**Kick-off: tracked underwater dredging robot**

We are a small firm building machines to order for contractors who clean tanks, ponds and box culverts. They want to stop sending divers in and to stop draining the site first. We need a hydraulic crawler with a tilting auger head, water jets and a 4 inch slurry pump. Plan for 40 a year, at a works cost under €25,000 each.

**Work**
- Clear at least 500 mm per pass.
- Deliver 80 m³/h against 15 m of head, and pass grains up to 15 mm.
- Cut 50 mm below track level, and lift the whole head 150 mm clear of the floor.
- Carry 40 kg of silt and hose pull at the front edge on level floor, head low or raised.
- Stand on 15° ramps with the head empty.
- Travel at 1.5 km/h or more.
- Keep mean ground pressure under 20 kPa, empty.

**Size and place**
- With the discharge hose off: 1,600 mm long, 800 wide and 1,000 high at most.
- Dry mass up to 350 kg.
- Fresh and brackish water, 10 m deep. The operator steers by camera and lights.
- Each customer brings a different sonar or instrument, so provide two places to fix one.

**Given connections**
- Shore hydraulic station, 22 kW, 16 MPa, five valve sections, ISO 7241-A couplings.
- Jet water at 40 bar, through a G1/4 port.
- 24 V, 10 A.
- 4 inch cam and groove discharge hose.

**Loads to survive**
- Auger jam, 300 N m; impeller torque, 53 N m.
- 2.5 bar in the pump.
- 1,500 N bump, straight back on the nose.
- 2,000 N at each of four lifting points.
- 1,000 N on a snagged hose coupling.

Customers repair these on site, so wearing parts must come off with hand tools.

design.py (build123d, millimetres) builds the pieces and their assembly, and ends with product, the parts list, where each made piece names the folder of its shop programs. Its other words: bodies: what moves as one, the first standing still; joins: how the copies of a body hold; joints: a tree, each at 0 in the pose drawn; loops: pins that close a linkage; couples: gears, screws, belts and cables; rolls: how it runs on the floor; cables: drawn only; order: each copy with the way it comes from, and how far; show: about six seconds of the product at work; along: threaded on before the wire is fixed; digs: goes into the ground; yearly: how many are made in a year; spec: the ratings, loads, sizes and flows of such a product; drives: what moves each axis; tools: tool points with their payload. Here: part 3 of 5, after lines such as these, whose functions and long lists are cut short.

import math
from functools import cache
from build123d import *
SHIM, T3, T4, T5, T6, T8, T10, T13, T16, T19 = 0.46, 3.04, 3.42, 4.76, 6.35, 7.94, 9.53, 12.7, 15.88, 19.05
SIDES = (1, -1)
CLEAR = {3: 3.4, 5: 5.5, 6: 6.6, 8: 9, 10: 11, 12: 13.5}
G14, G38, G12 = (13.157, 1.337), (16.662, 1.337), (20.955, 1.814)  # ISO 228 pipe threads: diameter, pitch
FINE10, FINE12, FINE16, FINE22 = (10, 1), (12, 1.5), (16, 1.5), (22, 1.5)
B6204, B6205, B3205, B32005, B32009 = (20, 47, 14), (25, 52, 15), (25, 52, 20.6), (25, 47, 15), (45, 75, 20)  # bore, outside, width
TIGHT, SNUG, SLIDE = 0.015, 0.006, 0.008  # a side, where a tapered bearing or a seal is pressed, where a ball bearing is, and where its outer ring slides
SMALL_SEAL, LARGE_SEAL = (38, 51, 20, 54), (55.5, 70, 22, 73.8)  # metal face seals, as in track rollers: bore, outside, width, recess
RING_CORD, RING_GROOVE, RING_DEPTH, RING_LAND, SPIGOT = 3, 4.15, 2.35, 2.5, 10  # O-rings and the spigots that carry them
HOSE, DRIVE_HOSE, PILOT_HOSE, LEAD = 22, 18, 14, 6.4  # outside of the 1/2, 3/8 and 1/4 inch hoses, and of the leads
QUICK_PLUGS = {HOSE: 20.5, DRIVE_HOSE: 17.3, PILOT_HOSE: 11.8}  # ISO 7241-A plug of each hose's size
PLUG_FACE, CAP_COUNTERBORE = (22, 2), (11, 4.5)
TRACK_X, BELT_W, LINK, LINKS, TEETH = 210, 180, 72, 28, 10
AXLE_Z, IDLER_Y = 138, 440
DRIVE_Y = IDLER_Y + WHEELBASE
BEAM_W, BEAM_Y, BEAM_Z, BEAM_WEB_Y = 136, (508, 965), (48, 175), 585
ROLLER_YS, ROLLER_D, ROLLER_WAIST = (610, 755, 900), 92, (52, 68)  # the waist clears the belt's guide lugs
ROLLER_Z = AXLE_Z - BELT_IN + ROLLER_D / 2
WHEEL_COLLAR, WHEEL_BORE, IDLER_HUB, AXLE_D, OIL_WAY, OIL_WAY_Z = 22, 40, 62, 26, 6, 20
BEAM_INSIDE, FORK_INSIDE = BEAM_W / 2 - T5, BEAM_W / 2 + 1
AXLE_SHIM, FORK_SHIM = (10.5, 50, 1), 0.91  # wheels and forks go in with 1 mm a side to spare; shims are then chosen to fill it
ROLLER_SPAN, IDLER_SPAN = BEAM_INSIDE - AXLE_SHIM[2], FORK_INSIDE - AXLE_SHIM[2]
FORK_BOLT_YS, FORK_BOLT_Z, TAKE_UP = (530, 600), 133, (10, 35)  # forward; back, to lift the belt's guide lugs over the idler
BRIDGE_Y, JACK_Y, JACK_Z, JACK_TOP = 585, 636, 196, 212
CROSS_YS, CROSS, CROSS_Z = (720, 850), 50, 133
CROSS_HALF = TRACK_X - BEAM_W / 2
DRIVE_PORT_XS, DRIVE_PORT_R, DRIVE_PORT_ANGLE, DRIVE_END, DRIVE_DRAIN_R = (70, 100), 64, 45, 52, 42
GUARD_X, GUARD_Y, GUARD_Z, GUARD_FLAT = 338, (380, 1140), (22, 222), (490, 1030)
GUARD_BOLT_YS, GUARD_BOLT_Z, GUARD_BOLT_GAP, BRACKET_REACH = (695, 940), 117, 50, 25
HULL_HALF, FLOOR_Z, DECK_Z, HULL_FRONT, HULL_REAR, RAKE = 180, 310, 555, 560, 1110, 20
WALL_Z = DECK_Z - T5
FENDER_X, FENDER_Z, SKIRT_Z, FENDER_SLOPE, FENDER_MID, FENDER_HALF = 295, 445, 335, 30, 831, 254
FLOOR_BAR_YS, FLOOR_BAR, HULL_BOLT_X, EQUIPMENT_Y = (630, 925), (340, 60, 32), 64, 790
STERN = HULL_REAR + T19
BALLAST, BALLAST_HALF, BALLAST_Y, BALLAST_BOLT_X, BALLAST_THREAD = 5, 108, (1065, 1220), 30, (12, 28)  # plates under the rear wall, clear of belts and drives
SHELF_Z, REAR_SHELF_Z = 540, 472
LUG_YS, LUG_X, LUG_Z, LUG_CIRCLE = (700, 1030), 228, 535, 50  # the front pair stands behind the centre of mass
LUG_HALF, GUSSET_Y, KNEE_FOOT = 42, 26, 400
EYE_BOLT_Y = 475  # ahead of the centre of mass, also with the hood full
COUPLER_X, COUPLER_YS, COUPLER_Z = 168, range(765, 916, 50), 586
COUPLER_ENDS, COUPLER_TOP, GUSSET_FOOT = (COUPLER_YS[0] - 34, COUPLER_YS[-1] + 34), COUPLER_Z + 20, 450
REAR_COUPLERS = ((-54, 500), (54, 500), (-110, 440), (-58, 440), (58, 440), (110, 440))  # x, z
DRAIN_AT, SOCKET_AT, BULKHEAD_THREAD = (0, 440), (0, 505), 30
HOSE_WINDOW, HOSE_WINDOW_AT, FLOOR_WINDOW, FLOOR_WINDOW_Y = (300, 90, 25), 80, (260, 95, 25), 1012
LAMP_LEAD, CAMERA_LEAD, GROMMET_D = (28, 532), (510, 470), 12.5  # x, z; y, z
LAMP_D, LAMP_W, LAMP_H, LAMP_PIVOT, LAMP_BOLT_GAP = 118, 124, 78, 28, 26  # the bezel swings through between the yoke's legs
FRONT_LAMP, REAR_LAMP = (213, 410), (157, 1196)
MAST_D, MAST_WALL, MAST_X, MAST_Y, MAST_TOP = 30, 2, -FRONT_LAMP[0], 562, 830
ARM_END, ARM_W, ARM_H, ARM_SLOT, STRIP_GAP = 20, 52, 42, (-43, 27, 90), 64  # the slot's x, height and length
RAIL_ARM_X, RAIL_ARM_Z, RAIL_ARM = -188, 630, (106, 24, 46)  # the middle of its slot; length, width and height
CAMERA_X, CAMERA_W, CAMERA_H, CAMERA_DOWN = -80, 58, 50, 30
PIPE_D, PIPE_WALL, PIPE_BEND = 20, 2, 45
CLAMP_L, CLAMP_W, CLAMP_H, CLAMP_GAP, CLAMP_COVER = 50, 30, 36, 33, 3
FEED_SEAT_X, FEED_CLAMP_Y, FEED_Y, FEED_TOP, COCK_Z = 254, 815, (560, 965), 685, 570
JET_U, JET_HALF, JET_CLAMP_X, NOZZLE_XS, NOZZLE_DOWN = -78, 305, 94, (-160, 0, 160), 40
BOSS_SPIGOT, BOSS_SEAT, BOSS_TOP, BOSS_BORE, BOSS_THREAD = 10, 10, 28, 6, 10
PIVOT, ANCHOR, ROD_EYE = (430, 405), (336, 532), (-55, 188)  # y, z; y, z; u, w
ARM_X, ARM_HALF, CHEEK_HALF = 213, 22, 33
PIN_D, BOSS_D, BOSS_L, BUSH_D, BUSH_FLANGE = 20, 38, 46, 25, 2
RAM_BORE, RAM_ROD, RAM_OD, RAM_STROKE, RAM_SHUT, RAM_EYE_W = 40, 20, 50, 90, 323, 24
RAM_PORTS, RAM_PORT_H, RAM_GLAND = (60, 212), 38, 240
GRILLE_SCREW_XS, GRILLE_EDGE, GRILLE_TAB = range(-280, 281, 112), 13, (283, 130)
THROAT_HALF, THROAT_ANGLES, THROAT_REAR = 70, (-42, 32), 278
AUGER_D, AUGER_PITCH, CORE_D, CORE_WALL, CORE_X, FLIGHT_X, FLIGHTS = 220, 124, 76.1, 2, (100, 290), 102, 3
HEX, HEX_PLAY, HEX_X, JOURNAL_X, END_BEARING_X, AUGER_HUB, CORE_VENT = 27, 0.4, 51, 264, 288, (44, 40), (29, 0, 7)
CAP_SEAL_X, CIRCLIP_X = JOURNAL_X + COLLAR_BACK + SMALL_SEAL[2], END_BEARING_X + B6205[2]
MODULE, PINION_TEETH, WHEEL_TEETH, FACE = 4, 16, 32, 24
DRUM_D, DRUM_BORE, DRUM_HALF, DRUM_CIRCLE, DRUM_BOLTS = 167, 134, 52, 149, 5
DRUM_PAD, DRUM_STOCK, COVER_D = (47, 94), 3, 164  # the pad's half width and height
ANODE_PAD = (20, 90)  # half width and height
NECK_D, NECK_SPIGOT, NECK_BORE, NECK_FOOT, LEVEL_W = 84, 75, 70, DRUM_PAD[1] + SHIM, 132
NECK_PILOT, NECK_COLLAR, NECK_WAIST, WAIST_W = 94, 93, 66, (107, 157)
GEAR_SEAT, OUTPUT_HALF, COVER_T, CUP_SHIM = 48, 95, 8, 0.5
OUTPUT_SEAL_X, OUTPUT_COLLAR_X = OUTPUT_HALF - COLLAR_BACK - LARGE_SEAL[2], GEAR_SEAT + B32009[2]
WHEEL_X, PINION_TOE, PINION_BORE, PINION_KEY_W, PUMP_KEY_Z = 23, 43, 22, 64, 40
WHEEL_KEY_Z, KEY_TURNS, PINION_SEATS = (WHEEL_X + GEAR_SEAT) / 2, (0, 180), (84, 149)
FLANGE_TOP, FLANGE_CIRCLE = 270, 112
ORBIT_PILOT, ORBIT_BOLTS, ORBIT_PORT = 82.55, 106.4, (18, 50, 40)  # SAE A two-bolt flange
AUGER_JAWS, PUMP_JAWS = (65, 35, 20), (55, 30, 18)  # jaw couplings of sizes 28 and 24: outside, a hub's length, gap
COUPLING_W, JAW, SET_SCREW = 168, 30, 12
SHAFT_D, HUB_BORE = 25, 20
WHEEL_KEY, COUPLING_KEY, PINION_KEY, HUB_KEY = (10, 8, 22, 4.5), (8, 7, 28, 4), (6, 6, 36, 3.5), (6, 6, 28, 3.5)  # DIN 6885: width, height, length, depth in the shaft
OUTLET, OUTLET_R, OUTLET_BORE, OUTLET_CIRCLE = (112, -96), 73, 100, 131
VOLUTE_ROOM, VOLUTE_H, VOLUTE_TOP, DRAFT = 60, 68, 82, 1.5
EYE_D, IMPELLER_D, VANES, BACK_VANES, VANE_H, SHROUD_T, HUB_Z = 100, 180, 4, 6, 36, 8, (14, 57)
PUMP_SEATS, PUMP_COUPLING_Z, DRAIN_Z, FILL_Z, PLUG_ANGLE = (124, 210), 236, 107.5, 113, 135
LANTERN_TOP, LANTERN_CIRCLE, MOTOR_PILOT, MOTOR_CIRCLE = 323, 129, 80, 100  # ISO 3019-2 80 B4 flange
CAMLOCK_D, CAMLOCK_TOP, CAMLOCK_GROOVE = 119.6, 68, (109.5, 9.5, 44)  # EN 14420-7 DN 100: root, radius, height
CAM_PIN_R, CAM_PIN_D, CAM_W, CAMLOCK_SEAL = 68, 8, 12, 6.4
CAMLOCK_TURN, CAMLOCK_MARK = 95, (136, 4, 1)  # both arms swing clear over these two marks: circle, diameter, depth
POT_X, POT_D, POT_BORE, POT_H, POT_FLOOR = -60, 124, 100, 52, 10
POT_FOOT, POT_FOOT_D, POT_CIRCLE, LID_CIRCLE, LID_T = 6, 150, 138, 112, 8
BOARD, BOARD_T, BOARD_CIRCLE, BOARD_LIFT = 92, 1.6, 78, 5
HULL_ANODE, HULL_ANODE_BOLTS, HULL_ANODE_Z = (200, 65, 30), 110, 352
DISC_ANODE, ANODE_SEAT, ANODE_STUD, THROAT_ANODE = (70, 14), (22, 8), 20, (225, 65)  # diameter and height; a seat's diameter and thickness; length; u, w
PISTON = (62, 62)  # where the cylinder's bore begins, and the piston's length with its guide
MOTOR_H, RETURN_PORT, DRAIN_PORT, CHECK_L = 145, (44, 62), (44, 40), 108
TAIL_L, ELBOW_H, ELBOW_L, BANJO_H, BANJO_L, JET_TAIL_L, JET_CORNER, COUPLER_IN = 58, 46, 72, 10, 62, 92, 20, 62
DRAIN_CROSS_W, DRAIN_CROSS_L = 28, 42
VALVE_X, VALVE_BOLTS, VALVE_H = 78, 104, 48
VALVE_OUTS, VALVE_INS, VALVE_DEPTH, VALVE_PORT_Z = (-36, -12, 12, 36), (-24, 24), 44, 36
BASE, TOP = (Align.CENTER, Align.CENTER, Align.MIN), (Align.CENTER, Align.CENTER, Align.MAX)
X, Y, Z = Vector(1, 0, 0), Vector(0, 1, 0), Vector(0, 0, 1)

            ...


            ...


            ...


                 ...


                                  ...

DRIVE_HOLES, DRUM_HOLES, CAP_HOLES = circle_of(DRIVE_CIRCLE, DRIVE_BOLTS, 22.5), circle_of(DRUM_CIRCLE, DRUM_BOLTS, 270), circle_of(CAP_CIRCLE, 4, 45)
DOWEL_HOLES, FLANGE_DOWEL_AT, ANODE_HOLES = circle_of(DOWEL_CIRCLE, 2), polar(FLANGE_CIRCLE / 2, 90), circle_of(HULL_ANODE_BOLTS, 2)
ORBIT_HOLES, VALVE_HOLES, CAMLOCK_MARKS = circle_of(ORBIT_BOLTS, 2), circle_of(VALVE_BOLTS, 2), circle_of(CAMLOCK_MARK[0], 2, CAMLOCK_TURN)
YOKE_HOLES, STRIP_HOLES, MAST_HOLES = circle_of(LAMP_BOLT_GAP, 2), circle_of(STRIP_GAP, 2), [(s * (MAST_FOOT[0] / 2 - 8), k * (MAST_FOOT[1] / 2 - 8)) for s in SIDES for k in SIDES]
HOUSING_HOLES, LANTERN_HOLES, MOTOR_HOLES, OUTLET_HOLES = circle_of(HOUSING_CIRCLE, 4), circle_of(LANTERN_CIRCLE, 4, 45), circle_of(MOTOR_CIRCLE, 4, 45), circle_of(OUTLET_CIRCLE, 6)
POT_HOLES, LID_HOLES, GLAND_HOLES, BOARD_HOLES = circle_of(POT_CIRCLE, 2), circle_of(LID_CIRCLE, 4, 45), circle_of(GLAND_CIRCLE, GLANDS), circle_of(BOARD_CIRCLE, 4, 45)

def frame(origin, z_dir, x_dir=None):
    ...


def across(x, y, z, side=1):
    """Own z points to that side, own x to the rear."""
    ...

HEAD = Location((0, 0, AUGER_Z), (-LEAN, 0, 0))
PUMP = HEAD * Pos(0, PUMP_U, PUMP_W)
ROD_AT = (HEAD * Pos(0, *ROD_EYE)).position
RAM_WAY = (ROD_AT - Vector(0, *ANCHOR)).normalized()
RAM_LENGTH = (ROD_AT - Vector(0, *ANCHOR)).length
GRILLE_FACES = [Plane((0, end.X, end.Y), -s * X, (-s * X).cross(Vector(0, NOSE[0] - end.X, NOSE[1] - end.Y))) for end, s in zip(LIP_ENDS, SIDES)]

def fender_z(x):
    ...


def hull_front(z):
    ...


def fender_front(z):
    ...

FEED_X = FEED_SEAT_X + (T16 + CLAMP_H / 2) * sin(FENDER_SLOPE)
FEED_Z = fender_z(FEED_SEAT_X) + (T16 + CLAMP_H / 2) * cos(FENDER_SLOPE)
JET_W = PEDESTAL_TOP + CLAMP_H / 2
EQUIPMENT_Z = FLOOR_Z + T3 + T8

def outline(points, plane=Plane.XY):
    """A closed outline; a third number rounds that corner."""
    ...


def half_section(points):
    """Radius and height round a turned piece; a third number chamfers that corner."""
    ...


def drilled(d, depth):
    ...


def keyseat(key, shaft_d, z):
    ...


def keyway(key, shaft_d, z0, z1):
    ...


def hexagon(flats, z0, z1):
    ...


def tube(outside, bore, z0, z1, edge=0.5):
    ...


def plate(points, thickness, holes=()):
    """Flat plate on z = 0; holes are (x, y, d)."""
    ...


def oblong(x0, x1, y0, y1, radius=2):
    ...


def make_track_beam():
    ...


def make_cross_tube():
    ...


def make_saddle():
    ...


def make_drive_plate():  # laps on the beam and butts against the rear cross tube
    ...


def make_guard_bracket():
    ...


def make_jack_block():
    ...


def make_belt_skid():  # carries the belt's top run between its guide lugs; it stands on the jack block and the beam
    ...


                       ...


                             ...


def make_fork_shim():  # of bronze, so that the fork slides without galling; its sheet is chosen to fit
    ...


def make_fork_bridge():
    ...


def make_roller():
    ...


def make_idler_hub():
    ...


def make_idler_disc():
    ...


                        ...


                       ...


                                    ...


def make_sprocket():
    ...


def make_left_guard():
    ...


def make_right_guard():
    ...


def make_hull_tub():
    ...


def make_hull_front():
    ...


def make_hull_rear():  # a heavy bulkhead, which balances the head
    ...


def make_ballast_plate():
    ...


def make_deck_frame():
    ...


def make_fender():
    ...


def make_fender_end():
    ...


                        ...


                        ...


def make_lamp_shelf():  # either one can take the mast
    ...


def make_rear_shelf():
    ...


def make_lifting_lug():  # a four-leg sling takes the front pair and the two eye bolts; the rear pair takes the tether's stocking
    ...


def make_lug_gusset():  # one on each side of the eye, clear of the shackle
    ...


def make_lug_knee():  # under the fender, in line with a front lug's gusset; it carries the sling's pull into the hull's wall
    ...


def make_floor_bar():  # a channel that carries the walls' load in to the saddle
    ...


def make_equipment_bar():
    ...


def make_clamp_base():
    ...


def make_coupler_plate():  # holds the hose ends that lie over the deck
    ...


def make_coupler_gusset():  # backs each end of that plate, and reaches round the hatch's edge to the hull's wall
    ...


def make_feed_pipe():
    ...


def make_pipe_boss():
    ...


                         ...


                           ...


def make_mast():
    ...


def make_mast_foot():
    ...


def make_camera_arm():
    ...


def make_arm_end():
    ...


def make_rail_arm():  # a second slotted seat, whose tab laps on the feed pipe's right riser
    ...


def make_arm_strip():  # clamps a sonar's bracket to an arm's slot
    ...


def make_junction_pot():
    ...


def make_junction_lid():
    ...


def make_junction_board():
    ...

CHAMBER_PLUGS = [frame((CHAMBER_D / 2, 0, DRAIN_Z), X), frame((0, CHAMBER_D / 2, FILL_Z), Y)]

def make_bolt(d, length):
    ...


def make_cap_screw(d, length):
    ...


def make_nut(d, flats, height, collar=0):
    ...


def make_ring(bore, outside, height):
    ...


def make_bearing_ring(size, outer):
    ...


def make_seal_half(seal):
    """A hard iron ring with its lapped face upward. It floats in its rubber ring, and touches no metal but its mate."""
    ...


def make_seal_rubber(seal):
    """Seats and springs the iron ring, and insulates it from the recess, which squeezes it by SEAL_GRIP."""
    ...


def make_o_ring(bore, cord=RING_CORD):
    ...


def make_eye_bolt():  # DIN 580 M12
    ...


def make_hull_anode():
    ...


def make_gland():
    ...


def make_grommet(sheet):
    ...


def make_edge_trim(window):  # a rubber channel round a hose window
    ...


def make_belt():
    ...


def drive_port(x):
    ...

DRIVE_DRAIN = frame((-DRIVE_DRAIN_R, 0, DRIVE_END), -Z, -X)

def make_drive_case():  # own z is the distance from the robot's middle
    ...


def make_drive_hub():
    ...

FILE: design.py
def make_ram_barrel():
    with BuildPart() as barrel:
        revolve(half_section([(0, 34), (RAM_OD / 2, 34, 5), (RAM_OD / 2, RAM_GLAND - 0.6), (RAM_OD / 2 - 0.6, RAM_GLAND), (RAM_OD / 2, RAM_GLAND + 0.6), (RAM_OD / 2, 255, 1.5),
                              (RAM_ROD / 2 + 0.03, 255), (RAM_ROD / 2 + 0.03, sum(PISTON) + RAM_STROKE), (RAM_BORE / 2, sum(PISTON) + RAM_STROKE), (RAM_BORE / 2, PISTON[0]), (0, PISTON[0])]))
        Cylinder(20, RAM_EYE_W, rotation=(0, 90, 0))
        Box(RAM_EYE_W, 32, 36, align=BASE)
        with Locations([frame((0, RAM_PORT_H, z), Y) for z in RAM_PORTS]):
            Cylinder(12, RAM_PORT_H - RAM_BORE / 2 - 1, align=TOP)
            drilled(G14[0], 13)
        with Locations(Rot(0, 90, 0)):
            Hole(PIN_D / 2 + 0.02)
    return barrel.part


def make_ram_rod():
    piston = PISTON[0] - RAM_SHUT
    with BuildPart() as rod:
        revolve(half_section([(0, piston), (RAM_BORE / 2 - 0.03, piston), (RAM_BORE / 2 - 0.03, piston + PISTON[1]), (RAM_ROD / 2, piston + PISTON[1]), (RAM_ROD / 2, -54), (0, -54)]))
        add(hexagon(24, -63, -54))
    return rod.part


def make_ram_eye():
    with BuildPart() as eye:
        revolve(half_section([(0, -54), (14, -54, 1), (15, -12), (0, -12)]))
        Cylinder(20, 2 * (ARM_HALF - T5) - 0.6, rotation=(0, 90, 0))
        with Locations(Rot(0, 90, 0)):
            Hole(PIN_D / 2 + 0.02)
    return eye.part


def keyed_shaft(length):
    with BuildPart() as shaft:
        revolve(half_section([(0, -length), (12.5, -length, 1), (12.5, 30), (16, 30), (16, 40), (0, 40)]))
        extrude(keyseat(COUPLING_KEY, SHAFT_D, 16 - length), COUPLING_KEY[1])
    return shaft.part


def make_auger_motor_shaft(): return keyed_shaft(48)
def make_pump_motor_shaft(): return keyed_shaft(41)


def make_auger_motor():
    gap, pad, height = ORBIT_PORT
    with BuildPart() as motor:
        revolve(half_section([(12.55, -6), (ORBIT_PILOT / 2, -6, 0.5), (ORBIT_PILOT / 2, 62), (51, 62, 2), (51, 98), (50.4, 99), (51, 100), (51, 120, 2), (0, 120), (0, 40.1), (16.1, 40.1), (16.1, 29.9), (12.55, 29.9)]))
        with BuildSketch():
            Polygon(*[(sx * x, sy * y) for sx, sy, order in ((1, 1, 1), (-1, 1, -1), (-1, -1, 1), (1, -1, -1)) for x, y in ((61, 9), (26, 36))[::order]], align=None)
            Circle(44.5)
            with Locations(ORBIT_HOLES):
                Circle(12.5)
                Circle(CLEAR[12] / 2, mode=Mode.SUBTRACT)
            Circle(20, mode=Mode.SUBTRACT)
        extrude(amount=13)
        with Locations(frame((0, pad, height), Y, X)):
            Box(66, 36, 28, align=TOP)
            with Locations([(s * gap, 0) for s in SIDES]):
                drilled(G12[0], 16)
        with Locations([(*p, 120) for p in circle_of(74, 7, 90)]):
            add(hexagon(13, 0, 7))
        with Locations((0, 0, 120)):
            add(hexagon(15, 0, 4))
    return motor.part


DRAIN = frame((-DRAIN_PORT[0], 0, DRAIN_PORT[1]), -X)


def make_pump_motor():
    with BuildPart() as motor:
        revolve(half_section([(0, -7), (MOTOR_PILOT / 2, -7, 0.5), (MOTOR_PILOT / 2, 0), (0, 0)]))
        extrude(outline(oblong(-45, 45, -45, 45, 10)), 12)
        extrude(outline([(s * x, k * y, 5) for s, k, order in ((1, 1, 1), (-1, 1, -1), (-1, -1, 1), (1, -1, -1)) for x, y in ((44, 14), (14, 44))[::order]]), MOTOR_H - 30)
        with Locations((0, 0, MOTOR_H - 30)):
            Cylinder(41, 30, align=BASE)
        with Locations((0, 0, 40.1)):
            drilled(25.1, 50)
            drilled(32.2, 10.2)
        with Locations(MOTOR_HOLES):
            Hole(CLEAR[8] / 2)
        with Locations(frame((0, -RETURN_PORT[0], RETURN_PORT[1]), -Y), (0, 0, MOTOR_H)):
            drilled(G12[0], 16)
        with Locations(DRAIN):
            drilled(G14[0], 13)
        with Locations([(*p, MOTOR_H) for p in circle_of(62, 4, 45)]):
            add(hexagon(12, 0, 6))
    return motor.part


def bevel_gear(teeth, mate, back, hub, first):
    """Straight bevel teeth round z, with the cones' apex at the origin; a gap lies at the angle first."""
    cone = math.degrees(math.atan2(teeth, mate))
    reach = MODULE * math.hypot(teeth, mate) / 2
    virtual = reach * tan(cone)
    involute = lambda r: math.tan(a := math.acos(min(1, virtual * cos(20) / r))) - a
    spot = lambda along, up: (along * sin(cone) + up * along / reach * cos(cone), along * cos(cone) - up * along / reach * sin(cone))

    def gap(along):
        flank = []
        for up in (-1.25 * MODULE, -0.6 * MODULE, 0.3 * MODULE, 1.2 * MODULE):
            angle = (math.pi * MODULE / 4 + 0.12) / virtual + involute(virtual + up) - involute(virtual)
            flank.append(Vector((virtual + up) * math.cos(angle) - virtual, (virtual + up) * math.sin(angle)) * (along / reach))
        with BuildSketch(Plane((along * sin(cone), 0, along * cos(cone)), (cos(cone), 0, -sin(cone)), (sin(cone), 0, cos(cone)))) as sketch:
            with BuildLine():
                for s in SIDES:
                    Line(*[(p.X, s * p.Y) for p in flank[:2]])
                    ThreePointArc(*[(p.X, s * p.Y) for p in flank[1:]])
                for p in (flank[0], flank[-1]):
                    Line((p.X, p.Y), (p.X, -p.Y))
            make_face()
        return sketch.sketch.face().outer_wire()

    cutter = Solid.make_loft([gap(reach - FACE - 1), gap(reach + 1)], ruled=True)
    toe, heel = spot(reach - FACE, -2 * MODULE), spot(reach, -2 * MODULE)
    with BuildPart() as gear:
        revolve(half_section([(0, back[0]), (toe[0] - 1, back[0]), toe, spot(reach - FACE, MODULE), spot(reach, MODULE), heel, (hub, heel[1]), (hub, back[1], 0.5), (0, back[1])]))
        add([cutter.rotate(Axis.Z, first + 360 * k / teeth) for k in range(teeth)], mode=Mode.SUBTRACT)
    return gear.part


def make_bevel_wheel():
    with BuildPart() as wheel:
        add(bevel_gear(WHEEL_TEETH, PINION_TEETH, (WHEEL_X, GEAR_SEAT), 31, 0))
        add(tube(B32009[0] + 1.2, B32009[0] - 4, WHEEL_X - 1, WHEEL_X + 0.6, 0.6), mode=Mode.SUBTRACT)
        Hole(B32009[0] / 2 + TIGHT)
        for turn in KEY_TURNS:
            with Locations(Rot(0, 0, turn)):
                keyway(WHEEL_KEY, B32009[0], 0, GEAR_SEAT)
    return wheel.part


def make_bevel_pinion():
    with BuildPart() as pinion:
        add(bevel_gear(PINION_TEETH, WHEEL_TEETH, (PINION_TOE, PINION_SEATS[0]), 20, 180 / PINION_TEETH))
        Hole(PINION_BORE / 2 + 0.01)
        for turn in KEY_TURNS:
            with Locations(Rot(0, 0, turn)):
                keyway(PINION_KEY, PINION_BORE, 0, PINION_SEATS[0])
    return pinion.part


def make_seal_seat(): return tube(40, 26.5, VOLUTE_TOP, VOLUTE_TOP + 10, 0.6)
def make_seal_head(): return tube(40, B6205[0], HUB_Z[1], VOLUTE_TOP, 0.6)


def make_camlock_coupler():
    lip, seat, top = CAMLOCK_TOP - 44, CAMLOCK_TOP + CAMLOCK_SEAL - 0.8, 178
    with BuildPart() as coupler:
        revolve(half_section([(CAMLOCK_D / 2 + 0.3, lip, 1), (66, lip, 1), (66, lip + 8), (64.5, lip + 10), (64.5, CAMLOCK_TOP + 12, 3), (51, CAMLOCK_TOP + 17), (50, CAMLOCK_TOP + 20), (50, top - 52), (52, top - 52), (50, top - 34), (50, top - 26), (52, top - 26), (50.5, top, 0.8),
                              (46, top, 0.8), (46, seat), (62, seat), (62, CAMLOCK_TOP - 1), (CAMLOCK_D / 2 + 0.3, CAMLOCK_TOP - 1)]))
        with Locations([frame((s * CAM_PIN_R, 0, CAMLOCK_GROOVE[2]), Y, X) for s in SIDES]):
            Cylinder(7.5, CAM_W + 14)
            Box(32, 24, CAM_W + 0.4, mode=Mode.SUBTRACT)
            Cylinder(CAM_PIN_D / 2, 40, mode=Mode.SUBTRACT)
    return coupler.part


def make_cam_arm():
    """Shut: its lobe lies in the adapter's groove, and its lever against the coupler."""
    root, radius, height = CAMLOCK_GROOVE
    with BuildPart() as arm:
        with BuildSketch(Plane.XZ):
            with Locations((root / 2 + radius, height)):
                Circle(radius - 0.1)
            add(outline([(64, 36), (77, 36, 6), (78, 54, 8), (72, 75, 20), (69, 112, 2), (63, 112, 2), (64.6, 82), (64.6, 52), (64, 52)]))
            with Locations((CAM_PIN_R, height)):
                Circle(CAM_PIN_D / 2, mode=Mode.SUBTRACT)
        extrude(amount=CAM_W / 2, both=True)
    return arm.part


def make_dowel(d, length):
    with BuildPart() as dowel:
        revolve(half_section([(0, 0), (d / 2, 0, d / 10), (d / 2, length, d / 10), (0, length)]))
    return dowel.part


LAMP_GLAND = frame((42, 0, -30), (1, 0, -1))


def make_lamp_housing():
    with BuildPart() as lamp:
        revolve(half_section([(0, 25), (42, 25), (42, LAMP_PIVOT), (LAMP_D / 2, LAMP_PIVOT, 3), (LAMP_D / 2, 16, 1), (47, 16), (46, -14), (30, -30), (0, -30)]))
        with Locations(LAMP_GLAND):
            Cylinder(7, 24, align=TOP)
        Cylinder(9, LAMP_W, rotation=(0, 90, 0))
        with Locations([across(s * LAMP_W / 2, 0, 0, s) for s in SIDES]):
            drilled(6, 11)
        with Locations([(*p, LAMP_PIVOT) for p in circle_of(102, 6)]):
            Cylinder(3, 1.5, align=BASE)
    return lamp.part


LENSES = [(0, 0), *circle_of(52, 6, 90)]


def make_lamp_face():
    with BuildPart() as face:
        with Locations((0, 0, 25)):
            Cylinder(42, 2, align=BASE)
        with Locations(LENSES):
            Hole(8)
    return face.part


def make_lamp_lens():
    with BuildPart() as lens:
        revolve(half_section([(0, 25), (8, 25), (8, 28, 1), (0, 28)]))
    return lens.part


CAMERA_GLAND = frame((-34, 0, -32), -X)


def make_camera():
    with BuildPart() as camera:
        revolve(half_section([(0, -44), (22, -44, 2), (22, 34), (25, 34), (25, 46, 1.5), (17, 46), (17, 44), (0, 44)]))
        with Locations(CAMERA_GLAND):
            Cylinder(7, 16, align=TOP)
        Cylinder(9, CAMERA_W, rotation=(0, 90, 0))
        with Locations([across(s * CAMERA_W / 2, 0, 0, s) for s in SIDES]):
            drilled(6, 11)
    return camera.part


def make_clamp_half():
    with BuildPart() as half:
        with Locations((0, 0, 0.3)):
            Box(CLAMP_L, CLAMP_W, CLAMP_H / 2 - 0.3, align=BASE)
        fillet(half.edges().filter_by(Axis.Z), 5)
        Cylinder(PIPE_D / 2, CLAMP_W, rotation=(90, 0, 0), mode=Mode.SUBTRACT)
        with Locations([(s * CLAMP_GAP / 2, 0) for s in SIDES]):
            Hole(CLEAR[6] / 2)
    return half.part


def make_clamp_cover():
    return plate(oblong(-CLAMP_L / 2, CLAMP_L / 2, -CLAMP_W / 2, CLAMP_W / 2, 4), CLAMP_COVER, [(s * CLAMP_GAP / 2, 0, CLEAR[6]) for s in SIDES])


def make_nozzle():
    with BuildPart() as nozzle:
        revolve(half_section([(0, -9), (G14[0] / 2, -9, 0.8), (G14[0] / 2, 0), (6, 0), (6, 14), (3, 21), (0, 21)]))
        add(hexagon(14, 0, 8))
        Hole(0.8)
    return nozzle.part


def ferrule(hose, start, length=36):
    """The crimped sleeve on a hose of that outside diameter, along z."""
    return tube(hose + 3, hose / 2, start, start + length, 1)


@cache
def make_hose_tail(thread, hose):
    with BuildPart() as tail:
        revolve(half_section([(0, -9), (thread[0] / 2, -9, 0.8), (thread[0] / 2, 0), (hose / 2, 0), (hose / 2, 24), (0, 24)]))
        add([hexagon(round(thread[0] + 5), 0, 7), hexagon(round(thread[0] + 4), 9, 20), ferrule(hose, TAIL_L - 36)])
        Hole(hose / 4)
    return tail.part


@cache
def make_hose_elbow(hose):
    with BuildPart() as elbow:
        revolve(half_section([(0, -12), (G12[0] / 2, -12, 0.8), (G12[0] / 2, 0), (9, 0), (9, 10), (0, 10)]))
        add([hexagon(26, 0, 7), hexagon(25, 9, 21)])
        with BuildLine():
            FilletPolyline((0, 0, 20), (0, 0, ELBOW_H), (ELBOW_L - 30, 0, ELBOW_H), radius=22)
        with BuildSketch(Plane.XY.offset(20)):
            Circle(8)
        sweep()
        add(frame((0, 0, ELBOW_H), X) * ferrule(hose, ELBOW_L - 40, 40))
    return elbow.part


def make_port_elbow():
    with BuildPart() as elbow:
        with Locations((0, 0, -12)):
            Cylinder(G12[0] / 2, 12, align=BASE)
        add(hexagon(26, 0, 6))
        with Locations((0, 0, 6)):
            Box(22, 22, 25, align=BASE)
        with Locations(frame((11, 0, 20), X)):
            Cylinder(10.9, 7, align=BASE)
            Cylinder(G12[0] / 2, 19, align=BASE)
    return elbow.part


def make_check_valve():
    with BuildPart() as valve:
        add(hexagon(30, 0, CHECK_L))
        revolve(half_section([(12, 0), (18, 0), (18, 6)]), mode=Mode.SUBTRACT)
        revolve(half_section([(12, CHECK_L), (18, CHECK_L), (18, CHECK_L - 6)]), mode=Mode.SUBTRACT)
        with Locations(frame((0, 0, 0), -Z), (0, 0, CHECK_L)):
            drilled(G12[0], 15)
    return valve.part


def make_banjo():
    with BuildPart() as banjo:
        revolve(half_section([(0, -10), (G14[0] / 2, -10, 0.8), (G14[0] / 2, 0), (12, 0, 2), (12, 2 * BANJO_H, 2), (0, 2 * BANJO_H)]))
        add(hexagon(22, 2 * BANJO_H, 2 * BANJO_H + 6))
        with Locations(frame((0, 0, BANJO_H), X)):
            Cylinder(5, BANJO_L - 30, align=BASE)
            add(ferrule(14, BANJO_L - 36))
    return banjo.part

def make_jet_elbow():
    """24 degree cutting-ring elbow, ISO 8434-1 20S; the tube ends at the origin."""
    with BuildPart() as elbow:
        revolve(half_section([(0, -16), (13.5, -16, 1), (13.5, JET_CORNER), (0, JET_CORNER)]))
        with Locations((0, 0, JET_CORNER)):
            Sphere(14.5)
        with Locations(frame((0, 0, JET_CORNER), X)):
            Cylinder(11.5, JET_TAIL_L - 30, align=BASE)
            add([hexagon(27, 32, 48), ferrule(22, JET_TAIL_L - 40, 40)])
            Cylinder(5.5, JET_TAIL_L, align=BASE, mode=Mode.SUBTRACT)
        with Locations((0, 0, JET_CORNER + 8)):
            drilled(PIPE_D - 2 * PIPE_WALL, JET_CORNER + 8)
        drilled(PIPE_D, 16)
    return elbow.part


def make_pipe_tail():
    with BuildPart() as tail:
        revolve(half_section([(0, -16), (12, -16), (12, 20), (0, 20)]))
        add([hexagon(27, -16, 8), ferrule(22, TAIL_L - 40, 40)])
        Hole(5.5)
        drilled(PIPE_D, 16)
    return tail.part


def quick_plug(start, hose=HOSE):
    """The male half of an ISO 7241-A coupler."""
    r = QUICK_PLUGS[hose] / 2
    root = round(0.83 * r, 1)
    return [(r, start), (r, start + 12), (root, start + 14), (root, start + 17), (r, start + 19), (r, start + 20 + round(r), 1.5), (0, start + 20 + round(r))]


def make_bulkhead_coupler(hose):
    stem = hose / 2 - 2
    with BuildPart() as coupler:
        revolve(half_section([(0, -30), (stem, -30), (stem, 0), (FINE22[0] / 2, 0), (FINE22[0] / 2, BULKHEAD_THREAD), (9, BULKHEAD_THREAD), (9, 40), *quick_plug(40, hose)]))
        add([hexagon(27, -9, 0), ferrule(hose, -COUPLER_IN, 40)])
    return coupler.part


DRAIN_INLET = frame((0, 0, -BULKHEAD_THREAD), -Z, X)
CROSS_PORTS = [frame((s * DRAIN_CROSS_W / 2, 0, DRAIN_CROSS_L / 2), s * X, Z - Y) for s in SIDES] + [Pos(0, 0, DRAIN_CROSS_L)]


def make_drain_coupler():  # a socket without a valve, where the others are plugs: no working line fits it, and it can't shut the motors' cases in
    with BuildPart() as coupler:
        revolve(half_section([(0, -BULKHEAD_THREAD), (FINE22[0] / 2, -BULKHEAD_THREAD), (FINE22[0] / 2, 0), (13, 0), (13, 24), (15.5, 24, 1), (15.5, 46, 1), (8.7, 46), (8.7, 24), (0, 24)]))
        add(hexagon(27, 0, 10))
        Hole(PILOT_HOSE / 4)
        with Locations(DRAIN_INLET):
            drilled(G14[0], 13)
    return coupler.part


def make_drain_cross():  # gathers the case drains of both travel drives and the pump motor
    with BuildPart() as cross:
        revolve(half_section([(0, -10), (G14[0] / 2, -10, 0.8), (G14[0] / 2, 0), (0, 0)]))
        Box(DRAIN_CROSS_W, DRAIN_CROSS_W, DRAIN_CROSS_L, align=BASE)
        with Locations(CROSS_PORTS):
            drilled(G14[0], 13)
            Hole(PILOT_HOSE / 4)
    return cross.part


def make_drain_cock():
    with BuildPart() as cock:
        revolve(half_section([(0, -9), (G14[0] / 2, -9, 0.8), (G14[0] / 2, 0), (8, 0), (8, 44, 1), (4, 44), (4, 30), (0, 30)]))
        add(hexagon(21, 0, 32))
        with Locations(frame((0, 0, 16), X)):
            Cylinder(4, 21, align=BASE)
    return cock.part


def make_cock_lever():
    with BuildPart() as lever:
        with BuildSketch(Plane((16, 0, 16), Y, X)):
            SlotCenterPoint((-8, 0), (0, 0), 13)
        extrude(amount=7)
        with Locations(frame((16, 0, 16), -X)):
            drilled(7.95, 5)
    return lever.part


def make_water_plug():
    with BuildPart() as plug:
        revolve(half_section([(0, -9), (G14[0] / 2, -9, 0.8), (G14[0] / 2, 0), (9, 0), (9, 8), *quick_plug(8)]))
        add(hexagon(22, 0, 8))
        Hole(4)
    return plug.part


def make_wet_socket():
    with BuildPart() as socket:
        revolve(half_section([(0, -BULKHEAD_THREAD), (8, -BULKHEAD_THREAD), (8, 0), (9.5, 0), (9.5, 34, 1), (7, 34), (7, 22), (0, 22)]))
        add(hexagon(22, 0, 8))
    return socket.part


def make_tilt_valve():
    with BuildPart() as valve:
        Box(VALVE_BOLTS + 14, VALVE_DEPTH, VALVE_H, align=BASE)
        with Locations(VALVE_HOLES):
            Hole(CLEAR[6] / 2)
        with Locations([frame((x, s * VALVE_DEPTH / 2, VALVE_PORT_Z), s * Y) for s, xs in ((1, VALVE_INS), (-1, VALVE_OUTS)) for x in xs]):
            drilled(G14[0], 13)
    return valve.part


# ---------------------------------------------------------------- where the copies stand; the left side comes first

def mirrored(x, thickness, y=0, z=0):
    """An upright plate on the left with its inner face at x, and its twin on the right."""
    return [across(x, y, z), across(-x - thickness, y, z)]


def ends(places, z, inward=False):
    """On each place's axis at both ends, z from its middle."""
    return [place * frame((0, 0, s * z), (-s if inward else s) * Z, X) for place in places for s in SIDES]


def on(places, points, z=0):
    return [place * Pos(x, y, z) for place in places for x, y in points]


def lifted(places, z):
    return [place * Pos(0, 0, z) for place in places]


def facing(places, length):
    """The mate of each copy, which looks back at it from so far along its axis."""
    return [place * frame((0, 0, length), -Z, X) for place in places]


HERE = Location()
TRACKS = [Pos(s * TRACK_X, 0, 0) for s in SIDES]
IDLERS = [across(s * TRACK_X, IDLER_Y, AXLE_Z) for s in SIDES]
ROLLERS = [across(s * TRACK_X, y, ROLLER_Z) for s in SIDES for y in ROLLER_YS]
WHEELS = IDLERS + ROLLERS
WHEEL_ENDS = ends(IDLERS, IDLER_SPAN - WHEEL_COLLAR) + ends(ROLLERS, ROLLER_SPAN - WHEEL_COLLAR)
WHEEL_MATES = facing(WHEEL_ENDS, SMALL_SEAL[2])
FORK_BOLTS = [across(s * TRACK_X, y, FORK_BOLT_Z) for s in SIDES for y in FORK_BOLT_YS]
DRIVES = [across(0, DRIVE_Y, AXLE_Z, s) * Rot(0, 0, -s * DRIVE_PORT_ANGLE) for s in SIDES]
DRIVE_SCREWS = [hole * frame((0, 0, 0), -Z) for hole in on(DRIVES, DRIVE_HOLES, CROSS_HALF - T13)]
DRIVE_TAILS = [drive * drive_port(x) for drive in DRIVES for x in DRIVE_PORT_XS]
GUARD_BRACKETS = [Pos(s * (GUARD_X - T3), y, GUARD_BOLT_Z) * Rot(180 * k, 90 - 90 * s, 0) for s in SIDES for k, y in enumerate(GUARD_BOLT_YS)]
GUARD_BOLTS = [across(s * GUARD_X, y, GUARD_BOLT_Z + k * GUARD_BOLT_GAP / 2, s) for s in SIDES for y in GUARD_BOLT_YS for k in SIDES]
HULL_BOLTS = [(s * HULL_BOLT_X, y) for y in FLOOR_BAR_YS for s in SIDES]
BALLAST_BOLTS = [frame((s * BALLAST_BOLT_X, STERN - T19 / 2, FLOOR_Z - BALLAST * T19), -Z) for s in SIDES]
RAKED = Vector(0, -cos(RAKE), sin(RAKE))
FRONT_PLATE = frame((0, hull_front(FLOOR_Z), FLOOR_Z), RAKED, X)
HALF_TURN = Pos(0, FENDER_MID, 0) * Rot(0, 0, 180) * Pos(0, -FENDER_MID, 0)
FRONT_ENDS = [frame(Vector(s * FENDER_X, fender_front(FENDER_Z), FENDER_Z) + RAKED * T3 * (s < 0), s * RAKED, s * X) for s in SIDES]
LUGS = [Pos(s * LUG_X, y, LUG_Z) * Rot(0, 0, 90 - 90 * s) for s in SIDES for y in LUG_YS]
MAST, CAMERA_ARM = Pos(MAST_X, MAST_Y, SHELF_Z), Pos(MAST_X, MAST_Y, MAST_TOP)
RAIL = Pos(RAIL_ARM_X, FEED_Y[1] - PIPE_D / 2 - T3, RAIL_ARM_Z)
ARM_STRIPS = [frame(at, -Y, X) for at in ((ARM_SLOT[0], MAST_Y - ARM_W / 2, MAST_TOP + ARM_SLOT[1]), RAIL.position)]
CAMERA_YOKE = frame((CAMERA_X, MAST_Y, MAST_TOP), -Z, X)
CAMERA = frame((CAMERA_X, MAST_Y, MAST_TOP - CAMERA_H), (0, *polar(1, 180 + CAMERA_DOWN)), X)
LAMP_FEET = [Pos(s * x, y, z) * Rot(0, 0, turn) for (x, y), z, turn in ((FRONT_LAMP, SHELF_Z, 0), (REAR_LAMP, REAR_SHELF_Z, 180)) for s in SIDES]
LAMPS = [foot * frame((0, 0, LAMP_H), -Y, inboard * X) for foot, inboard in zip(LAMP_FEET, (-1, 1, 1, -1))]
FEED_SEATS = [frame((s * FEED_SEAT_X, FEED_CLAMP_Y, fender_z(FEED_SEAT_X)), (s * sin(FENDER_SLOPE), 0, cos(FENDER_SLOPE)), (s * cos(FENDER_SLOPE), 0, -sin(FENDER_SLOPE))) for s in SIDES]
CLAMPS = lifted(FEED_SEATS, T16 + CLAMP_H / 2) + [HEAD * Pos(s * JET_CLAMP_X, JET_U, JET_W) * Rot(0, 0, 90) for s in SIDES]
FEED_TAILS = [frame((s * FEED_X, FEED_Y[0], FEED_Z), -Y) for s in SIDES]
JET = HEAD * frame((0, JET_U, JET_W), X, (0, *polar(1, 180 + NOZZLE_DOWN)))
BOSSES = [JET * frame((0, 0, x), X) for x in NOZZLE_XS] + [frame((0, FEED_Y[1], FEED_TOP), Y), frame((FEED_X, FEED_Y[1], COCK_Z), X, -Z)]
BOSS_TOPS = lifted(BOSSES, BOSS_TOP)
JET_ELBOWS = [HEAD * frame((s * JET_HALF, JET_U, JET_W), s * X, (0, *polar(1, rise))) for s, rise in zip(SIDES, (4, 36))]
COUPLERS = [across(COUPLER_X, y, COUPLER_Z) for y in COUPLER_YS] + [frame((x, HULL_REAR, z), Y, X) for x, z in REAR_COUPLERS]
SOCKET, DRAIN_COUPLER = (frame((x, STERN, z), Y, X) for x, z in (SOCKET_AT, DRAIN_AT))
DRAIN_CROSS = DRAIN_COUPLER * DRAIN_INLET
DRAIN_BANJOS = [drive * DRIVE_DRAIN for drive in DRIVES] + [DRAIN_CROSS * port for port in CROSS_PORTS[:2]]
COUPLER_NUTS = lifted(COUPLERS[:len(COUPLER_YS)], T6) + lifted(COUPLERS[len(COUPLER_YS):], T19) + facing([DRAIN_COUPLER], -T19)
GROMMETS = [frame((s * LAMP_LEAD[0], HULL_REAR, LAMP_LEAD[1]), Y) for s in SIDES]
EYE_BOLTS = [Pos(s * ARM_X, EYE_BOLT_Y, SHELF_Z) for s in SIDES]
HULL_ANODES = [frame((0, y, HULL_ANODE_Z), s * Y, X) for s, y in zip(SIDES, (STERN, HULL_REAR))]
POT = Pos(POT_X, EQUIPMENT_Y, EQUIPMENT_Z)
POT_GLANDS = on([POT], GLAND_HOLES, POT_H + LID_T)
VALVE = Pos(VALVE_X, EQUIPMENT_Y, EQUIPMENT_Z)
VALVE_TAILS = [VALVE * frame((x, s * VALVE_DEPTH / 2, VALVE_PORT_Z), s * Y, Z) for s, xs in ((-1, VALVE_OUTS), (1, VALVE_INS)) for x in xs]

PIVOTS = [across(s * ARM_X, *PIVOT, s) for s in SIDES]
ANCHORS = [across(s * ARM_X, *ANCHOR, s) for s in SIDES]
ROD_PINS = [across(s * ARM_X, ROD_AT.Y, ROD_AT.Z, s) for s in SIDES]
PIN_ENDS = [place * frame((0, 0, -half), -Z) for places, half in ((PIVOTS, CHEEK_HALF), (ANCHORS, CHEEK_HALF), (ROD_PINS, ARM_HALF)) for place in places]
BARRELS = [frame((s * ARM_X, *ANCHOR), RAM_WAY, X) for s in SIDES]
RODS = lifted(BARRELS, RAM_LENGTH)
BANJOS = [barrel * frame((0, RAM_PORT_H, z), Y, (-s * sin(yaw), 0, -cos(yaw))) for s, barrel in zip(SIDES, BARRELS) for z, yaw in zip(RAM_PORTS, (30, 0))]

AUGER = HEAD * across(0, 0, 0)
HALVES = [HEAD * across(0, 0, 0, s) for s in SIDES]
FLIGHT_SEATS = [[half * Pos(0, 0, FLIGHT_X + k * AUGER_PITCH / 2) * Rot(0, 0, 90 * s + 180 * k) for k in range(FLIGHTS)] for s, half in zip(SIDES, HALVES)]
GRILLE = [HEAD * face.location for face in GRILLE_FACES]
GRILLE_TABS = [GRILLE[0] * Pos(s * GRILLE_TAB[0], GRILLE_TAB[1], -T6) * Rot(0, 0, 90 - 90 * s) for s in SIDES[::-1]]
OUTPUT_BEARINGS = ends([AUGER], GEAR_SEAT + B32009[2], inward=True)
PINION_BEARINGS = [HEAD * frame((0, 0, PINION_SEATS[0] + B32005[2]), -Z), HEAD * Pos(0, 0, PINION_SEATS[1])]
DRUM_TOP, AUGER_MOTOR = HEAD * Pos(0, 0, DRUM_PAD[1]), HEAD * Pos(0, 0, FLANGE_TOP)
AUGER_ELBOWS = [AUGER_MOTOR * frame((s * ORBIT_PORT[0], *ORBIT_PORT[1:]), Y, (-sin(lean), 0, cos(lean))) for s, lean in zip(SIDES, (15, 50))]
AUGER_HUBS, PUMP_HUBS = ([place, *facing([place], 2 * length + gap)] for place, (_, length, gap) in ((HEAD * Pos(0, 0, COUPLING_W), AUGER_JAWS), (PUMP * Pos(0, 0, PUMP_COUPLING_Z), PUMP_JAWS)))
HUB_MIDDLES = lifted(AUGER_HUBS, AUGER_JAWS[1] / 2) + lifted(PUMP_HUBS, PUMP_JAWS[1] / 2)
PINION_END, HUB_END = HEAD * frame((0, 0, PINION_TOE), -Z), PUMP * frame((0, 0, HUB_Z[0]), -Z)
COVERS = [HEAD * frame((0, 0, 0), s * X, s * Y) for s in SIDES]
OUTPUT_SEALS, CAP_SEALS = lifted(HALVES, OUTPUT_SEAL_X), facing(HALVES, CAP_SEAL_X)
OUTPUT_MATES, CAP_MATES = facing(OUTPUT_SEALS, LARGE_SEAL[2]), facing(CAP_SEALS, SMALL_SEAL[2])
BALL_RACES, CAPS = lifted(HALVES, END_BEARING_X), [HEAD * frame((0, 0, 0), s * X, Z) for s in SIDES]
DISC_ANODES = [HEAD * across(s * THROAT_HALF, *THROAT_ANODE, s) for s in SIDES] + [HEAD * frame((0, -ANODE_PAD[1], 0), -Y)]
HOUSING = PUMP * Rot(0, 0, PLUG_ANGLE)
PLUGS = lifted([HEAD * frame((0, -NECK_WAIST / 2, LEVEL_W), -Y), HOUSING * CHAMBER_PLUGS[0], HEAD * frame((0, 0, -DRUM_D / 2), -Z), HOUSING * CHAMBER_PLUGS[1]], -PLUG_FACE[1])
ADAPTER = PUMP * Pos(*OUTLET, VOLUTE_TOP)
CAMS = [ADAPTER * Rot(0, 0, CAMLOCK_TURN + turn) for turn in (0, 180)]
PUMP_MOTOR = PUMP * Pos(0, 0, LANTERN_TOP)
PORT_ELBOW = PUMP_MOTOR * frame((0, -RETURN_PORT[0], RETURN_PORT[1]), -Y, Z)
CHECK_VALVE = PORT_ELBOW * frame((18, 0, 20), X, Y)
PUMP_ELBOWS = [PUMP_MOTOR * Pos(0, 0, MOTOR_H) * Rot(0, 0, -5), frame((CHECK_VALVE * Pos(0, 0, CHECK_L)).position, Plane(HEAD).z_dir, Plane(HEAD * Rot(0, 0, 78)).x_dir)]
SMALL_TAILS = VALVE_TAILS + [PUMP_MOTOR * DRAIN, DRAIN_CROSS * CROSS_PORTS[2]]
RING_Z = RING_LAND + RING_GROOVE / 2 - SPIGOT

if __name__ == "__main__":
    def each(piece, places):
        return [place * piece for place in places]

    assembly = Compound(children=[
        *each(make_track_beam(), TRACKS),  # Track beam
        *each(make_cross_tube(), [Pos(0, y, CROSS_Z) for y in CROSS_YS]),  # Cross tube
        HERE * make_saddle(),  # Saddle-1
        *each(make_drive_plate(), mirrored(CROSS_HALF - T13, T13, DRIVE_Y, AXLE_Z)),  # Drive plate
        *each(make_guard_bracket(), GUARD_BRACKETS),  # Guard bracket
        *each(make_nut(8, 14, 6.5), lifted(GUARD_BOLTS, -T3 - T5 - 6.5)),  # Weld nut
        *each(make_jack_block(), [track * frame((0, JACK_Y + T16, BEAM_Z[1]), -Y, X) for track in TRACKS]),  # Jack block
        *each(make_belt_skid(), mirrored(TRACK_X - T8 / 2, T8)),  # Belt skid
        *each(make_fork_plate(), mirrored(TRACK_X + FORK_INSIDE, T5, IDLER_Y, AXLE_Z)),  # Fork plate
        *each(make_inner_fork_plate(), mirrored(TRACK_X - FORK_INSIDE - T5, T5, IDLER_Y, AXLE_Z)),  # Inner fork plate
        *each(make_fork_shim(), ends([track * across(0, 0, FORK_BOLT_Z) for track in TRACKS], BEAM_W / 2)),  # Fork shim
        *each(make_fork_bridge(), [track * frame((0, BRIDGE_Y + T10, JACK_Z), -Y, X) for track in TRACKS]),  # Fork bridge
        *each(make_bolt(12, 80), [track * frame((0, BRIDGE_Y + T10 + 80, JACK_Z), Y, X) for track in TRACKS]),  # Jack bolt
        *each(make_nut(12, 18, 10.8), [track * frame((0, JACK_Y + T16, JACK_Z), Y, X) for track in TRACKS]),  # Jack nut
        *each(make_bolt(12, 25), ends(FORK_BOLTS, FORK_INSIDE + T5 + 2.5)),  # Fork bolt
        *each(make_ring(13, 24, 2.5), ends(FORK_BOLTS, FORK_INSIDE + T5)),  # Fork washer
        *each(make_nut(12, 19, 10), ends(FORK_BOLTS, BEAM_INSIDE, inward=True)),  # Fork nut
        *each(make_idler_hub(), IDLERS),  # Idler hub
        *each(make_idler_disc(), IDLERS),  # Idler disc
        *each(make_idler_axle(), IDLERS),  # Idler axle
        *each(make_roller(), ROLLERS),  # Roller
        *each(make_roller_axle(), ROLLERS),  # Roller axle
        *each(make_wheel_collar(), WHEEL_ENDS),  # Wheel collar
        *each(make_bearing_ring(B6204, False), lifted(WHEEL_ENDS, -B6204[2])),  # Wheel bearing inner
        *each(make_bearing_ring(B6204, True), lifted(WHEEL_ENDS, -B6204[2])),  # Wheel bearing outer
        *each(make_seal_half(SMALL_SEAL), WHEEL_ENDS),  # Wheel seal
        *each(make_seal_half(SMALL_SEAL), WHEEL_MATES),  # Wheel seal mate
        *each(make_seal_rubber(SMALL_SEAL), WHEEL_ENDS + WHEEL_MATES),  # Wheel seal rubber
        *each(make_ring(*AXLE_SHIM), lifted(WHEEL_ENDS, WHEEL_COLLAR)),  # Axle shim
        *each(make_bolt(10, 20), ends(IDLERS, FORK_INSIDE + T5) + ends(ROLLERS, BEAM_W / 2)),  # Axle bolt
        *each(make_drive_case(), DRIVES),  # Travel drive case
        *each(make_drive_hub(), DRIVES),  # Travel drive hub
        *each(make_cap_screw(10, 25), DRIVE_SCREWS),  # Drive screw
        *each(make_sprocket(), [across(s * TRACK_X, DRIVE_Y, AXLE_Z) for s in SIDES]),  # Sprocket
        *each(make_cap_screw(10, 25), on(DRIVES, DRIVE_HOLES, TRACK_X + T13 / 2)),  # Sprocket screw
        *each(make_hose_tail(G38, 18), DRIVE_TAILS),  # Drive hose tail
        *each(make_belt(), [track * Pos(0, IDLER_Y, AXLE_Z) for track in TRACKS]),  # Track belt
        Pos(GUARD_X, 0, 0) * make_left_guard(),  # Left guard-1
        Pos(-GUARD_X, 0, 0) * make_right_guard(),  # Right guard-1
        *each(make_bolt(8, 16), GUARD_BOLTS),  # Guard bolt

        HERE * make_hull_tub(),  # Hull tub-1
        FRONT_PLATE * make_hull_front(),  # Hull front-1
        FRONT_PLATE * Pos(0, HOSE_WINDOW_AT) * make_edge_trim(HOSE_WINDOW),  # Front trim-1
        Pos(0, FLOOR_WINDOW_Y, FLOOR_Z) * make_edge_trim(FLOOR_WINDOW),  # Floor trim-1
        frame((0, STERN, 0), -Y, X) * make_hull_rear(),  # Hull rear-1
        Pos(0, 0, WALL_Z) * make_deck_frame(),  # Deck frame-1
        *each(make_fender(), [turn * Pos(0, FENDER_MID, 0) for turn in (HERE, HALF_TURN)]),  # Fender
        *each(make_fender_end(), FRONT_ENDS + [HALF_TURN * end for end in FRONT_ENDS[::-1]]),  # Fender end
        *each(make_inner_cheek(), mirrored(ARM_X - CHEEK_HALF, T5)),  # Inner cheek
        *each(make_outer_cheek(), mirrored(ARM_X + CHEEK_HALF - T5, T5)),  # Outer cheek
        *each(make_lamp_shelf(), [Pos(s * ARM_X, 0, SHELF_Z - T6) for s in SIDES]),  # Lamp shelf
        *each(make_rear_shelf(), [Pos(s * REAR_LAMP[0], 0, REAR_SHELF_Z - T6) for s in SIDES]),  # Rear shelf
        *each(make_lifting_lug(), LUGS),  # Lifting lug
        *each(make_lug_gusset(), [frame((0, y + k * GUSSET_Y + s * T5 / 2, 0), -s * Y, s * X) for s in SIDES for y in LUG_YS for k in SIDES]),  # Lug gusset
        *each(make_lug_knee(), [frame((0, LUG_YS[0] + k * GUSSET_Y + s * T5 / 2, 0), -s * Y, s * X) for s in SIDES for k in SIDES]),  # Lug knee
        *each(make_floor_bar(), [Pos(0, y, FLOOR_Z + T3) for y in FLOOR_BAR_YS]),  # Floor bar
        Pos(0, EQUIPMENT_Y, FLOOR_Z + T3) * make_equipment_bar(),  # Equipment bar-1
        *each(make_clamp_base(), FEED_SEATS),  # Clamp base
        across(COUPLER_X, 0, 0) * make_coupler_plate(),  # Coupler plate-1
        *each(make_coupler_gusset(), [frame((0, y, 0), -Y, X) for y in (COUPLER_ENDS[0] + T5, COUPLER_ENDS[1])]),  # Coupler gusset
        *each(make_eye_bolt(), EYE_BOLTS),  # Eye bolt
        *each(make_ring(13, 24, 2.5), facing(EYE_BOLTS, -T6)),  # Eye washer
        *each(make_nut(12, 18, 10.8), facing(EYE_BOLTS, -T6 - 2.5)),  # Eye nut
        *each(make_hull_anode(), HULL_ANODES),  # Hull anode
        *each(make_cap_screw(8, 16), on(HULL_ANODES, ANODE_HOLES, ANODE_SEAT[1])),  # Hull anode screw
        *each(make_bolt(12, 35), on([HERE], HULL_BOLTS, FLOOR_Z + T3 + T5)),  # Hull bolt
        *each(make_nut(12, 18, 10.8, 3.6), [frame((*p, FLOOR_Z - T6), -Z) for p in HULL_BOLTS]),  # Hull nut
        *each(make_ballast_plate(), [Pos(0, 0, FLOOR_Z - k * T19) for k in range(1, BALLAST + 1)]),  # Ballast plate
        *each(make_bolt(12, 120), BALLAST_BOLTS),  # Ballast bolt
        *each(make_bulkhead_coupler(HOSE), COUPLERS[:4]),  # Oil coupler
        *each(make_bulkhead_coupler(PILOT_HOSE), COUPLERS[4:6]),  # Tilt coupler
        *each(make_bulkhead_coupler(DRIVE_HOSE), COUPLERS[6:]),  # Travel coupler
        DRAIN_COUPLER * make_drain_coupler(),  # Drain coupler-1
        DRAIN_CROSS * make_drain_cross(),  # Drain cross-1
        *each(make_nut(FINE22[0], 30, 7), COUPLER_NUTS),  # Coupler nut
        SOCKET * make_wet_socket(),  # Wet socket-1
        SOCKET * frame((0, 0, -T19), -Z) * make_nut(16, 24, 8),  # Socket nut-1
        *each(make_grommet(T19), GROMMETS),  # Grommet
        *each(make_grommet(T5), [CAMERA_ARM, across(CHEEK_HALF - ARM_X - T5, *CAMERA_LEAD)]),  # Mast grommet
        VALVE * make_tilt_valve(),  # Tilt valve-1
        *each(make_cap_screw(6, 55), on([VALVE], VALVE_HOLES, VALVE_H)),  # Valve screw
        *each(make_hose_tail(G14, 14), SMALL_TAILS),  # Small hose tail
        POT * make_junction_pot(),  # Junction pot-1
        POT * Pos(0, 0, POT_H) * make_junction_lid(),  # Junction lid-1
        POT * Pos(0, 0, POT_FLOOR + BOARD_LIFT) * make_junction_board(),  # Junction board-1
        *each(make_ring(3.2, 6, BOARD_LIFT), on([POT], BOARD_HOLES, POT_FLOOR)),  # Board spacer
        *each(make_cap_screw(3, 12), on([POT], BOARD_HOLES, POT_FLOOR + BOARD_LIFT + BOARD_T)),  # Board screw
        *each(make_cap_screw(5, 16), on([POT], LID_HOLES, POT_H + LID_T)),  # Lid screw
        *each(make_cap_screw(6, 12), on([POT], POT_HOLES, POT_FOOT)),  # Pot screw
        *each(make_gland(), POT_GLANDS),  # Gland
        *each(make_o_ring(94), [place * Pos(0, 0, RING_Z) for place in (POT * Pos(0, 0, POT_H), ADAPTER)]),  # Spigot ring
        *each(make_lamp_bracket(), LAMP_FEET),  # Lamp bracket
        *each(make_cap_screw(6, 12), on(LAMP_FEET, YOKE_HOLES, T5)),  # Bracket screw
        *each(make_lamp_housing(), LAMPS),  # Lamp housing
        *each(make_lamp_face(), LAMPS),  # Lamp reflector
        *each(make_lamp_lens(), on(LAMPS, LENSES)),  # Lamp lens
        *each(make_bolt(6, 12), ends([lamp * across(0, 0, 0) for lamp in LAMPS], LAMP_W / 2 + T5)),  # Lamp bolt
        MAST * make_mast_foot(),  # Mast foot-1
        MAST * make_grommet(T8),  # Foot grommet-1
        MAST * Pos(0, 0, T8) * make_mast(),  # Mast-1
        CAMERA_ARM * make_camera_arm(),  # Camera arm-1
        *each(make_cap_screw(6, 16), on([MAST], MAST_HOLES, T8)),  # Mast bolt
        across(ARM_END, MAST_Y, MAST_TOP) * make_arm_end(),  # Arm end-1
        RAIL * make_rail_arm(),  # Rail arm-1
        *each(make_arm_strip(), ARM_STRIPS),  # Arm strip
        *each(make_cap_screw(6, 16), on(ARM_STRIPS, STRIP_HOLES, T3)),  # Strip screw
        *each(make_nut(6, 10, 5.2, 1.8), [nut for strip, sheet in zip(ARM_STRIPS, (T5, T3)) for nut in facing(on([strip], STRIP_HOLES), -sheet)]),  # Strip nut
        CAMERA_YOKE * make_camera_bracket(),  # Camera bracket-1
        CAMERA * make_camera(),  # Camera-1
        *each(make_cap_screw(6, 12), on([CAMERA_YOKE], YOKE_HOLES, T5)),  # Camera screw
        *each(make_bolt(6, 12), ends([CAMERA * across(0, 0, 0)], CAMERA_W / 2 + T5)),  # Camera bolt
        HERE * make_feed_pipe(),  # Feed pipe-1
        *each(make_pipe_tail(), FEED_TAILS),  # Pipe tail
        *each(make_pipe_boss(), BOSSES),  # Pipe boss
        BOSS_TOPS[3] * make_water_plug(),  # Water plug-1
